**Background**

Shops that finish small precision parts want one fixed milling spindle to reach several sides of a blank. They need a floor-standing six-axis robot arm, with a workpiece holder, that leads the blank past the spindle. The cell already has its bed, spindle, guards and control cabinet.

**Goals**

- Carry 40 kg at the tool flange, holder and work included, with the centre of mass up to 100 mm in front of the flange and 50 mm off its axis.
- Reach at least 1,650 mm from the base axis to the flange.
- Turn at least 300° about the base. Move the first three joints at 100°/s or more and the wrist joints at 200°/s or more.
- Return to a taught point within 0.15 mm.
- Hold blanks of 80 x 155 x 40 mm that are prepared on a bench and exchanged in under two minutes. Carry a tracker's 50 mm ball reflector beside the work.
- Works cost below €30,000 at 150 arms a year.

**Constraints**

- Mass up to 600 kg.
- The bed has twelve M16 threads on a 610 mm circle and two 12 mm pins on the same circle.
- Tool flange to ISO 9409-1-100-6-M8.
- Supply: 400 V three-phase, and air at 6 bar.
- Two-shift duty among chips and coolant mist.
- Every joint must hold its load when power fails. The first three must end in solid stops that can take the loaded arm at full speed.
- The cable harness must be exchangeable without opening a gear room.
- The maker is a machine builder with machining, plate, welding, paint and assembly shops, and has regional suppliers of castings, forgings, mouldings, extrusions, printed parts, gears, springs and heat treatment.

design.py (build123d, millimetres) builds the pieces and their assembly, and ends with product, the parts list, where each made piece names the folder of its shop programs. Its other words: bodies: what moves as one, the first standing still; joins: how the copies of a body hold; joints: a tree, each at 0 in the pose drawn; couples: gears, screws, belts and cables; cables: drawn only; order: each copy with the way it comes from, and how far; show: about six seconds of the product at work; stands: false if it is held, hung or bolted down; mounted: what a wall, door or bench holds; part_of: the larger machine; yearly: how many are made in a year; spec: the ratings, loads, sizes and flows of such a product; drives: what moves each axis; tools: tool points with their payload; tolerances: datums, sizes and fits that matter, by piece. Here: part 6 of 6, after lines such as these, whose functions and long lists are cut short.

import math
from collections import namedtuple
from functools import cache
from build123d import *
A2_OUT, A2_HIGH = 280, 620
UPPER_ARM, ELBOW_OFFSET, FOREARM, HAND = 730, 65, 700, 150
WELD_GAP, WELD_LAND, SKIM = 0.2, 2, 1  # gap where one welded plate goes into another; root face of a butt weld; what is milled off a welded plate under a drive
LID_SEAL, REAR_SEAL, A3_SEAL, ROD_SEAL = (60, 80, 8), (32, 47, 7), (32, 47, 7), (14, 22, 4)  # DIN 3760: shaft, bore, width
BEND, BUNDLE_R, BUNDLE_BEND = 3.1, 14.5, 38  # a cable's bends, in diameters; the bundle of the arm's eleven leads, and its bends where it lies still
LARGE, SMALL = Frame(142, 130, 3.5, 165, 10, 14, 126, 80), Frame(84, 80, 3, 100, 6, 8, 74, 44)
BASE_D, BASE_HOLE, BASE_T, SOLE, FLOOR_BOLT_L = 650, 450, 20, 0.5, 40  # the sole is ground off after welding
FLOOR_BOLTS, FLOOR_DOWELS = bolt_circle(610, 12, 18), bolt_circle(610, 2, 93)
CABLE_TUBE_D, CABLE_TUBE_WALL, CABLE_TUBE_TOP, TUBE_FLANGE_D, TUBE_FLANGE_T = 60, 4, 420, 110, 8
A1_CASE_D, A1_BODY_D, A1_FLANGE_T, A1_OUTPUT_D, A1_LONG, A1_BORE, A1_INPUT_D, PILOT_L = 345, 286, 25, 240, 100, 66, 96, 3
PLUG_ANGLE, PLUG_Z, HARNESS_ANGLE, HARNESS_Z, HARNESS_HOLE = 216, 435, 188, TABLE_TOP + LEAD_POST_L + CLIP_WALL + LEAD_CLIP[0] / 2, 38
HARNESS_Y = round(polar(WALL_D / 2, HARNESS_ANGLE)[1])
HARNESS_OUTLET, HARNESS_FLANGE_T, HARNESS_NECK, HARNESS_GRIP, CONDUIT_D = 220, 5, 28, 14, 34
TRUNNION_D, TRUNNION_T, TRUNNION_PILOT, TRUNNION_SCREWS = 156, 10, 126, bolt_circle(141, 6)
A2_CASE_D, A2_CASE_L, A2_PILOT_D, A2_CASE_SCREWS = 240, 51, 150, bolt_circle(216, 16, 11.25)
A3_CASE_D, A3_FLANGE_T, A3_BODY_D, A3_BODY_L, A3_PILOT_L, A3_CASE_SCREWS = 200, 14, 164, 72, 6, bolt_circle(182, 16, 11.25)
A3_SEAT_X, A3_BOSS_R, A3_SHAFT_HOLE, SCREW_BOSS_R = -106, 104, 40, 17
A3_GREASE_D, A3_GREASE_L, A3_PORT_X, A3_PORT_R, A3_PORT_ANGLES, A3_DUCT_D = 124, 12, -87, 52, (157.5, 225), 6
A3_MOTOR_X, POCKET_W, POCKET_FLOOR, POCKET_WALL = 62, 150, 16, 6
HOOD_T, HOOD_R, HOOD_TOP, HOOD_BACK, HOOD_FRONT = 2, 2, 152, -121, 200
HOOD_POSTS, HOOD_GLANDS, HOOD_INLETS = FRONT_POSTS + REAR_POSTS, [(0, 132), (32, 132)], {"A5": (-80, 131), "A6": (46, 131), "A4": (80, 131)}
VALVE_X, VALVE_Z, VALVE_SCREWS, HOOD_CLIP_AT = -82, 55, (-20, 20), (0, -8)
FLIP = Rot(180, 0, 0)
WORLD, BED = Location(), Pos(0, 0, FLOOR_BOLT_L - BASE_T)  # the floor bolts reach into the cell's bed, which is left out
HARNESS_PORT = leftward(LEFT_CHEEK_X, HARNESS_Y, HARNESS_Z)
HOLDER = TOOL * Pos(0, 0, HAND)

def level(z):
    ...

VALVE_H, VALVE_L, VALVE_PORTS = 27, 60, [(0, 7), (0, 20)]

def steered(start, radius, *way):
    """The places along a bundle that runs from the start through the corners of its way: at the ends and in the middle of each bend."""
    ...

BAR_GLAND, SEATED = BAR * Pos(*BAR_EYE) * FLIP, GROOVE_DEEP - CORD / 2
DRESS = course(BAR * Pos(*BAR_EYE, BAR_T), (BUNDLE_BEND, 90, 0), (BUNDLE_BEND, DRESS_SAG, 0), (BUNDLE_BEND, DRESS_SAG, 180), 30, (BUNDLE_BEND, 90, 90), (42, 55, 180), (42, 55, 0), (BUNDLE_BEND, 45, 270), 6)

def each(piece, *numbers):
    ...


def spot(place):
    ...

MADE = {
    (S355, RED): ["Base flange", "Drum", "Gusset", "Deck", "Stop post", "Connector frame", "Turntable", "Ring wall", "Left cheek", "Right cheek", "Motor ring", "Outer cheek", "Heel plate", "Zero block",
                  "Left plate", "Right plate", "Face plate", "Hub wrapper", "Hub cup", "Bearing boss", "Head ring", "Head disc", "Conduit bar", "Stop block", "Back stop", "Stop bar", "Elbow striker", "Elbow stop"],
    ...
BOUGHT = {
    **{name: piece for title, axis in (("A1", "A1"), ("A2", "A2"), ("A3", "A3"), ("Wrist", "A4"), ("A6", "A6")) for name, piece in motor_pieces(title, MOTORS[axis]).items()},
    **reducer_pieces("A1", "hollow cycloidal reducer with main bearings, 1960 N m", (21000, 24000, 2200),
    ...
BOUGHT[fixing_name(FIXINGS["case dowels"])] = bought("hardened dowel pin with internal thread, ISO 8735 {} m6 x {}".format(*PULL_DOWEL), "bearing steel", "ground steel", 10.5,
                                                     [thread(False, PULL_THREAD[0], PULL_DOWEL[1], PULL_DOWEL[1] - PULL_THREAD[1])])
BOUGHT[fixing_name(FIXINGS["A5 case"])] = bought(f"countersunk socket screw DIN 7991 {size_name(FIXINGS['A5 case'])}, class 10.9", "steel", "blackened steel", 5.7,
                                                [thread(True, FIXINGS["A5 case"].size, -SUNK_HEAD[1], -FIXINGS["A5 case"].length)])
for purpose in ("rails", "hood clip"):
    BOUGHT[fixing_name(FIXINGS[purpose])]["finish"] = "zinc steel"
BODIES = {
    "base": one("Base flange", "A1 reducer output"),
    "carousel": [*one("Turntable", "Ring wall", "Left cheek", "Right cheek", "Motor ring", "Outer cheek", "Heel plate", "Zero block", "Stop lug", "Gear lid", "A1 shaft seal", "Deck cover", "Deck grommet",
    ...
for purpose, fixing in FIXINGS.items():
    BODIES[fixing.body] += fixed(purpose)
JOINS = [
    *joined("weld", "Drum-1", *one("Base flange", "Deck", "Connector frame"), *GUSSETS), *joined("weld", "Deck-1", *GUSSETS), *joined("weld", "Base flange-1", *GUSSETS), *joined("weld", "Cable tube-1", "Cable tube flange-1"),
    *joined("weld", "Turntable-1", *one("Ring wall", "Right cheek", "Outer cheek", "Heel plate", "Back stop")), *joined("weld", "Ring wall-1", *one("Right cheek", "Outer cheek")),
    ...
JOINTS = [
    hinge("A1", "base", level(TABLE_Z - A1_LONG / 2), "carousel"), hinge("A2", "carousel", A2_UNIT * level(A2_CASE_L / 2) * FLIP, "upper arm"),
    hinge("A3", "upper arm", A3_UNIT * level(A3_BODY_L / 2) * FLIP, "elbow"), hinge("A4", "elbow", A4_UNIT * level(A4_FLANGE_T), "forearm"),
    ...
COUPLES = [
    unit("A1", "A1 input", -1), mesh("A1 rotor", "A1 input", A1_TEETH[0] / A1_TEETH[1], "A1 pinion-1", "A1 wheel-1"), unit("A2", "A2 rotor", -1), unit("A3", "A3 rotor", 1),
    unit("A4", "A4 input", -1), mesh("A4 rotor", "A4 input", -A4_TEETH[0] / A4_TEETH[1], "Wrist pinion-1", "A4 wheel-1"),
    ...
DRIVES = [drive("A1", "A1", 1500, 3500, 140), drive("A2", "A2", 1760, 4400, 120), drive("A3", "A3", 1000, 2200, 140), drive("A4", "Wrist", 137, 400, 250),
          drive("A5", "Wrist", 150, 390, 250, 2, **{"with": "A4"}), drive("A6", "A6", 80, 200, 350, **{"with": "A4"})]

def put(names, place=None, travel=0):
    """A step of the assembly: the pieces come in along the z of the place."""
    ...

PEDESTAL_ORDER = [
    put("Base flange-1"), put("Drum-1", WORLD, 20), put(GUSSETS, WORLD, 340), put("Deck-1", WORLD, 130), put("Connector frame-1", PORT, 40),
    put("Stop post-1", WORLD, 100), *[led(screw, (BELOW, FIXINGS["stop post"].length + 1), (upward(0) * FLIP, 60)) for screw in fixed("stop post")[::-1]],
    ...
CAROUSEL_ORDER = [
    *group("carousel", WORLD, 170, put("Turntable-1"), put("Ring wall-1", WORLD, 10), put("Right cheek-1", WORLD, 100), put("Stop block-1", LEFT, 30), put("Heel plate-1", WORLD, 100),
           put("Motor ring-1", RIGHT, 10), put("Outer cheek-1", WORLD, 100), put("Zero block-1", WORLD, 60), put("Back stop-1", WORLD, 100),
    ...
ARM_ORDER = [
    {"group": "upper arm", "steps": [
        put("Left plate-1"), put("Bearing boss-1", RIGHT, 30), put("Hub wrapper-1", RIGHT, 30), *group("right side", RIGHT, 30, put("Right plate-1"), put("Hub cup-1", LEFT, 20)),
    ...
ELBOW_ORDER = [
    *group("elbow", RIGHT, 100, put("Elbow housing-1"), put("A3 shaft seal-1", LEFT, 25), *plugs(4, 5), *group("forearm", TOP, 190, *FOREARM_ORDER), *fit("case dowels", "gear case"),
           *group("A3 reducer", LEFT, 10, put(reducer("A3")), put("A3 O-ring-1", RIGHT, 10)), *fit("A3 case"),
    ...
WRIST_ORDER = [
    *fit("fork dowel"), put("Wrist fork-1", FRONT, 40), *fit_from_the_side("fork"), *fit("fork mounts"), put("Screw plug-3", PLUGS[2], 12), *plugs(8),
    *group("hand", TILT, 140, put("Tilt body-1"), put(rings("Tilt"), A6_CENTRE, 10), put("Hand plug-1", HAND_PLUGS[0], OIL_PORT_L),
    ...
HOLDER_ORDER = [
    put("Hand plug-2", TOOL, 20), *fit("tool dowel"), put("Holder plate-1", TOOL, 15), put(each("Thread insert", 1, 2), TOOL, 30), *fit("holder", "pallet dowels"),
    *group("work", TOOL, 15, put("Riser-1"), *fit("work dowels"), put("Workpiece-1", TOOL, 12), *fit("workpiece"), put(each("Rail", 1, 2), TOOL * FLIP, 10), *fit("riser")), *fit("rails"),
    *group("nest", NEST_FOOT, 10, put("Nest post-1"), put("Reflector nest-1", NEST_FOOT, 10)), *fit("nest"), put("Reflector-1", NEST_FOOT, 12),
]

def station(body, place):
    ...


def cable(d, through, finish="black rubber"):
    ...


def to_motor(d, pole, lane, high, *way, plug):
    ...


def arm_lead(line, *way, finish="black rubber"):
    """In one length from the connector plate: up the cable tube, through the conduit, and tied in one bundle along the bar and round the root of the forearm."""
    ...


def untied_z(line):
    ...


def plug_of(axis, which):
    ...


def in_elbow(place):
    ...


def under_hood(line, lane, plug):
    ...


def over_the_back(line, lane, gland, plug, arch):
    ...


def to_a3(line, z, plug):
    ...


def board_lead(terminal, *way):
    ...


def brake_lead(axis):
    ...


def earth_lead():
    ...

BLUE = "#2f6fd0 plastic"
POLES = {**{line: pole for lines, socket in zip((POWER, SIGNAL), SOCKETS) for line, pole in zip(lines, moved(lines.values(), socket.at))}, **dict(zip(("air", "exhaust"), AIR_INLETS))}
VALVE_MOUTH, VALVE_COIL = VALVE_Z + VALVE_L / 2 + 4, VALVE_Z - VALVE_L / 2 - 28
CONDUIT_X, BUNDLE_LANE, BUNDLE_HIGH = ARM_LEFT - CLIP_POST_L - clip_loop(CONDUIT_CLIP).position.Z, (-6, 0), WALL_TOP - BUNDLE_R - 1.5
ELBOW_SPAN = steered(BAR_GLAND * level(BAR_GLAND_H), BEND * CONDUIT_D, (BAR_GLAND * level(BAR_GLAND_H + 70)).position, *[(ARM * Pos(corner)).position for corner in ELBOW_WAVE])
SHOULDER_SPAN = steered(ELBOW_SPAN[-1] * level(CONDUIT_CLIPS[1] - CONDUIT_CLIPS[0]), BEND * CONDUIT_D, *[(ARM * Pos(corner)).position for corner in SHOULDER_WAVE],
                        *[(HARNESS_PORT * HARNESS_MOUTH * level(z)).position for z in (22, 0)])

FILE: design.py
CAROUSEL_RUN = steered(SHOULDER_SPAN[-1] * level(HARNESS_GRIP), BUNDLE_BEND, (HARNESS_PORT * level(BUNDLE_BEND)).position, (-150, HARNESS_Y, HARNESS_Z), (-110, HARNESS_Y + 9, BUNDLE_HIGH),
                       (*BUNDLE_LANE, BUNDLE_HIGH), (*BUNDLE_LANE, CABLE_TUBE_TOP))
# Each free span goes with one link as far as its joint's axis, and with the next from there
CONDUIT = [(body, place * FLIP) for body, places in (("elbow", [BAR_GLAND * level(10), *ELBOW_SPAN[:4]]), ("upper arm", ELBOW_SPAN[4:] + SHOULDER_SPAN[:7]),
                                                     ("carousel", SHOULDER_SPAN[7:] + CAROUSEL_RUN[:1])) for place in places][::-1]
HARNESS = [*[("carousel", place * FLIP) for place in CAROUSEL_RUN[:0:-1]], *CONDUIT, *[("elbow", place) for place in DRESS[:-1]]]

# The cabinet (400 V three-phase, 8 kVA) holds the six drives, the 24 V supply and the two-channel stop circuit: the drives ramp down, the brakes drop, and then the torque is taken off.
#   560 V link, one drive a motor, through the power socket: A1 8 A (24 A peak), A2 13 A (25 A) and A3 6 A (18 A) on its 40 A contacts; A4 and A5 3.5 A (10 A) and A6 2 A (6 A) on those of 16 A
#   earth, from the power socket: a green and yellow lead to a screw of its own on a bare face of the deck, and a core in each motor's cable, which bonds carousel and elbow through the motors' bare seats
#   24 V 6 A brake supply, fused and switched on its DC side in the cabinet: a pair in the power cables of A1, A2 and A3 (1.3 A each at most), with a varistor each in the cabinet;
#     a pair in the A6 power cable feeds the brake board, 0.5 A each for A4, A5 and A6; the board lets their coils swing to -33 V, so that they drop at once when the supply is cut or fails
#   resolvers, 7 V 10 kHz from their drives, and the motors' thermistors: through the signal socket, one screened cable a motor
#   the cabinet counts the resolvers' turns on a battery; after work on a drive the count is set again at the axis' zero holes
#   24 V 0.5 A output for the valve: a lead of its own from the signal socket; air at 6 bar: two blue hoses, supply and exhaust
CABLES = [
    to_motor(10, POLES["A1 power"], (14.5, 5.5), 560, (156, 50, 595), plug=plug_of("A1", 0)), to_motor(6, POLES["A1 resolver"], (8.5, 12), 585, (143, 20, 600), plug=plug_of("A1", 1)),
    to_motor(11, POLES["A2 power"], (14.5, -5.5), 560, plug=plug_of("A2", 0)), to_motor(6, POLES["A2 resolver"], (8.5, -12), 520, plug=plug_of("A2", 1)),
    cable(CONDUIT_D, [station(*place) for place in CONDUIT], "black plastic"),
    to_a3("A3 power", 218, plug_of("A3", 0)), to_a3("A3 resolver", 210, plug_of("A3", 1)),
    under_hood("A4 power", (86, 139), plug_of("A4", 0)), under_hood("A4 resolver", (91, 130), plug_of("A4", 1)),
    under_hood("A5 power", (-86, 139), plug_of("A5", 0)), under_hood("A5 resolver", (-90, 131), plug_of("A5", 1)),
    over_the_back("A6 power", (43, 143), HOOD_GLANDS[0], plug_of("A6", 0), -262), over_the_back("A6 resolver", (50.5, 143), HOOD_GLANDS[1], plug_of("A6", 1), -274),
    *[arm_lead(line, (VALVE_X, y + 22, untied_z(line) - 4), (VALVE_X, y, 150), (VALVE_X, y, VALVE_MOUTH), finish=BLUE)
      for line, y in (("air", HOOD_TOP + VALVE_PORTS[0][1]), ("exhaust", HOOD_TOP + VALVE_PORTS[1][1]))],
    arm_lead("valve", (-104, 158, 218), (-104, 162, 120), (-114, 170, VALVE_COIL), (VALVE_X - 11, 170, VALVE_COIL)),
    board_lead("24 V", (-16, 9, in_elbow(plug_of("A6", 0))[2])), board_lead("A6", (-8, 9, in_elbow(plug_of("A6", 0))[2])), brake_lead("A4"), brake_lead("A5"), earth_lead(),
]


def close_seat(diameter, face, centre=(0, 0)):
    """A pilot's bore in a plate, which is held to H7 square to the face at that height."""
    x, y, z = centre[0] + diameter / 2, centre[1], face + 2
    return {"general": "ISO 2768-mK", "datums": [[x + 3, y, face], [x, y, z]], "features": [{"at": [x, y, z], "size": "H7"}]}


A3_SEATS = [[x, -ELBOW_OFFSET, d / 2] for x, d in ((A3_SEAT_X + 3, A3_BODY_D), (A3_SEAT_X + A3_GREASE_L + 3, A3_SEAL[1]), (A3_MOTOR_X - 3, LARGE.spigot))]  # reducer, seal and motor, on one axis
FLOOR_BOLT_COPIES = each("Floor bolt", *range(1, len(FLOOR_BOLTS) + 1))

product = {
    "name": "Six-axis robot for 40 kg with workpiece holder",
    "yearly": 150,
    "part_of": "robot milling cell",
    "pieces": {**{name: {"folder": name.lower().replace(" ", "_"), "material": material, "finish": finish} for (material, finish), names in MADE.items() for name in names}, **BOUGHT},
    "bodies": BODIES,
    "joins": JOINS,
    "joints": JOINTS,
    "couples": COUPLES,
    "drives": DRIVES,
    "tools": [{"on": "Tool flange-1", "at": spot(HOLDER), "payload_kg": 40}],
    "cables": CABLES,
    "order": PEDESTAL_ORDER + CAROUSEL_ORDER + ARM_ORDER + ELBOW_ORDER + WRIST_ORDER + HOLDER_ORDER + [put(bolt, WORLD, FLOOR_BOLT_L) for bolt in FLOOR_BOLT_COPIES],
    "show": [
        {"move": {"A1": -60, "A2": -20, "A3": -25, "A5": 30}, "seconds": 1.2},
        {"move": {"A1": 110, "A2": 15, "A3": -40, "A4": -100, "A5": 110, "A6": 180}, "seconds": 1.8},
        {"move": {"A1": 0, "A2": -8, "A3": -6, "A4": 0, "A5": 14, "A6": 0}, "seconds": 1.5},
        {"move": {"A1": -5, "A2": 0, "A3": 0, "A5": 0}, "seconds": 0.6},
        {"move": {"A1": 5, "A4": -8, "A6": 6}, "seconds": 1.2, "steady": True},
        {"move": {"A1": 0, "A4": 0, "A6": 0}, "seconds": 0.6},
    ],
    "tolerances": {
        "Turntable": close_seat(A1_BODY_D, SKIM), "Right cheek": close_seat(A2_PILOT_D, SKIM, (-A2_OUT, A2_HIGH)), "Left cheek": close_seat(TRUNNION_PILOT, SKIM, (-A2_OUT, A2_HIGH)),
        "Elbow housing": {"general": "ISO 2768-mK", "datums": [[A3_SEAT_X, -ELBOW_OFFSET, A3_CASE_D / 2], A3_SEATS[0]],
                          "features": [{"at": A3_SEATS[0], "size": "H7"}, *[{"at": at, "size": "H7", "position": 0.04} for at in A3_SEATS[1:]]]},
        "together": [["Turntable", "Gear lid"], ["Turntable", "Left cheek"], ["Right cheek", "Left cheek"], ["Elbow housing", "Gear case"], ["Gear case", "Motor plate"]],
    },
    "stands": False,
    "mounted": ["Base flange-1", *FLOOR_BOLT_COPIES],
    "spec": {"grams": 520000, "volts": 400},
}
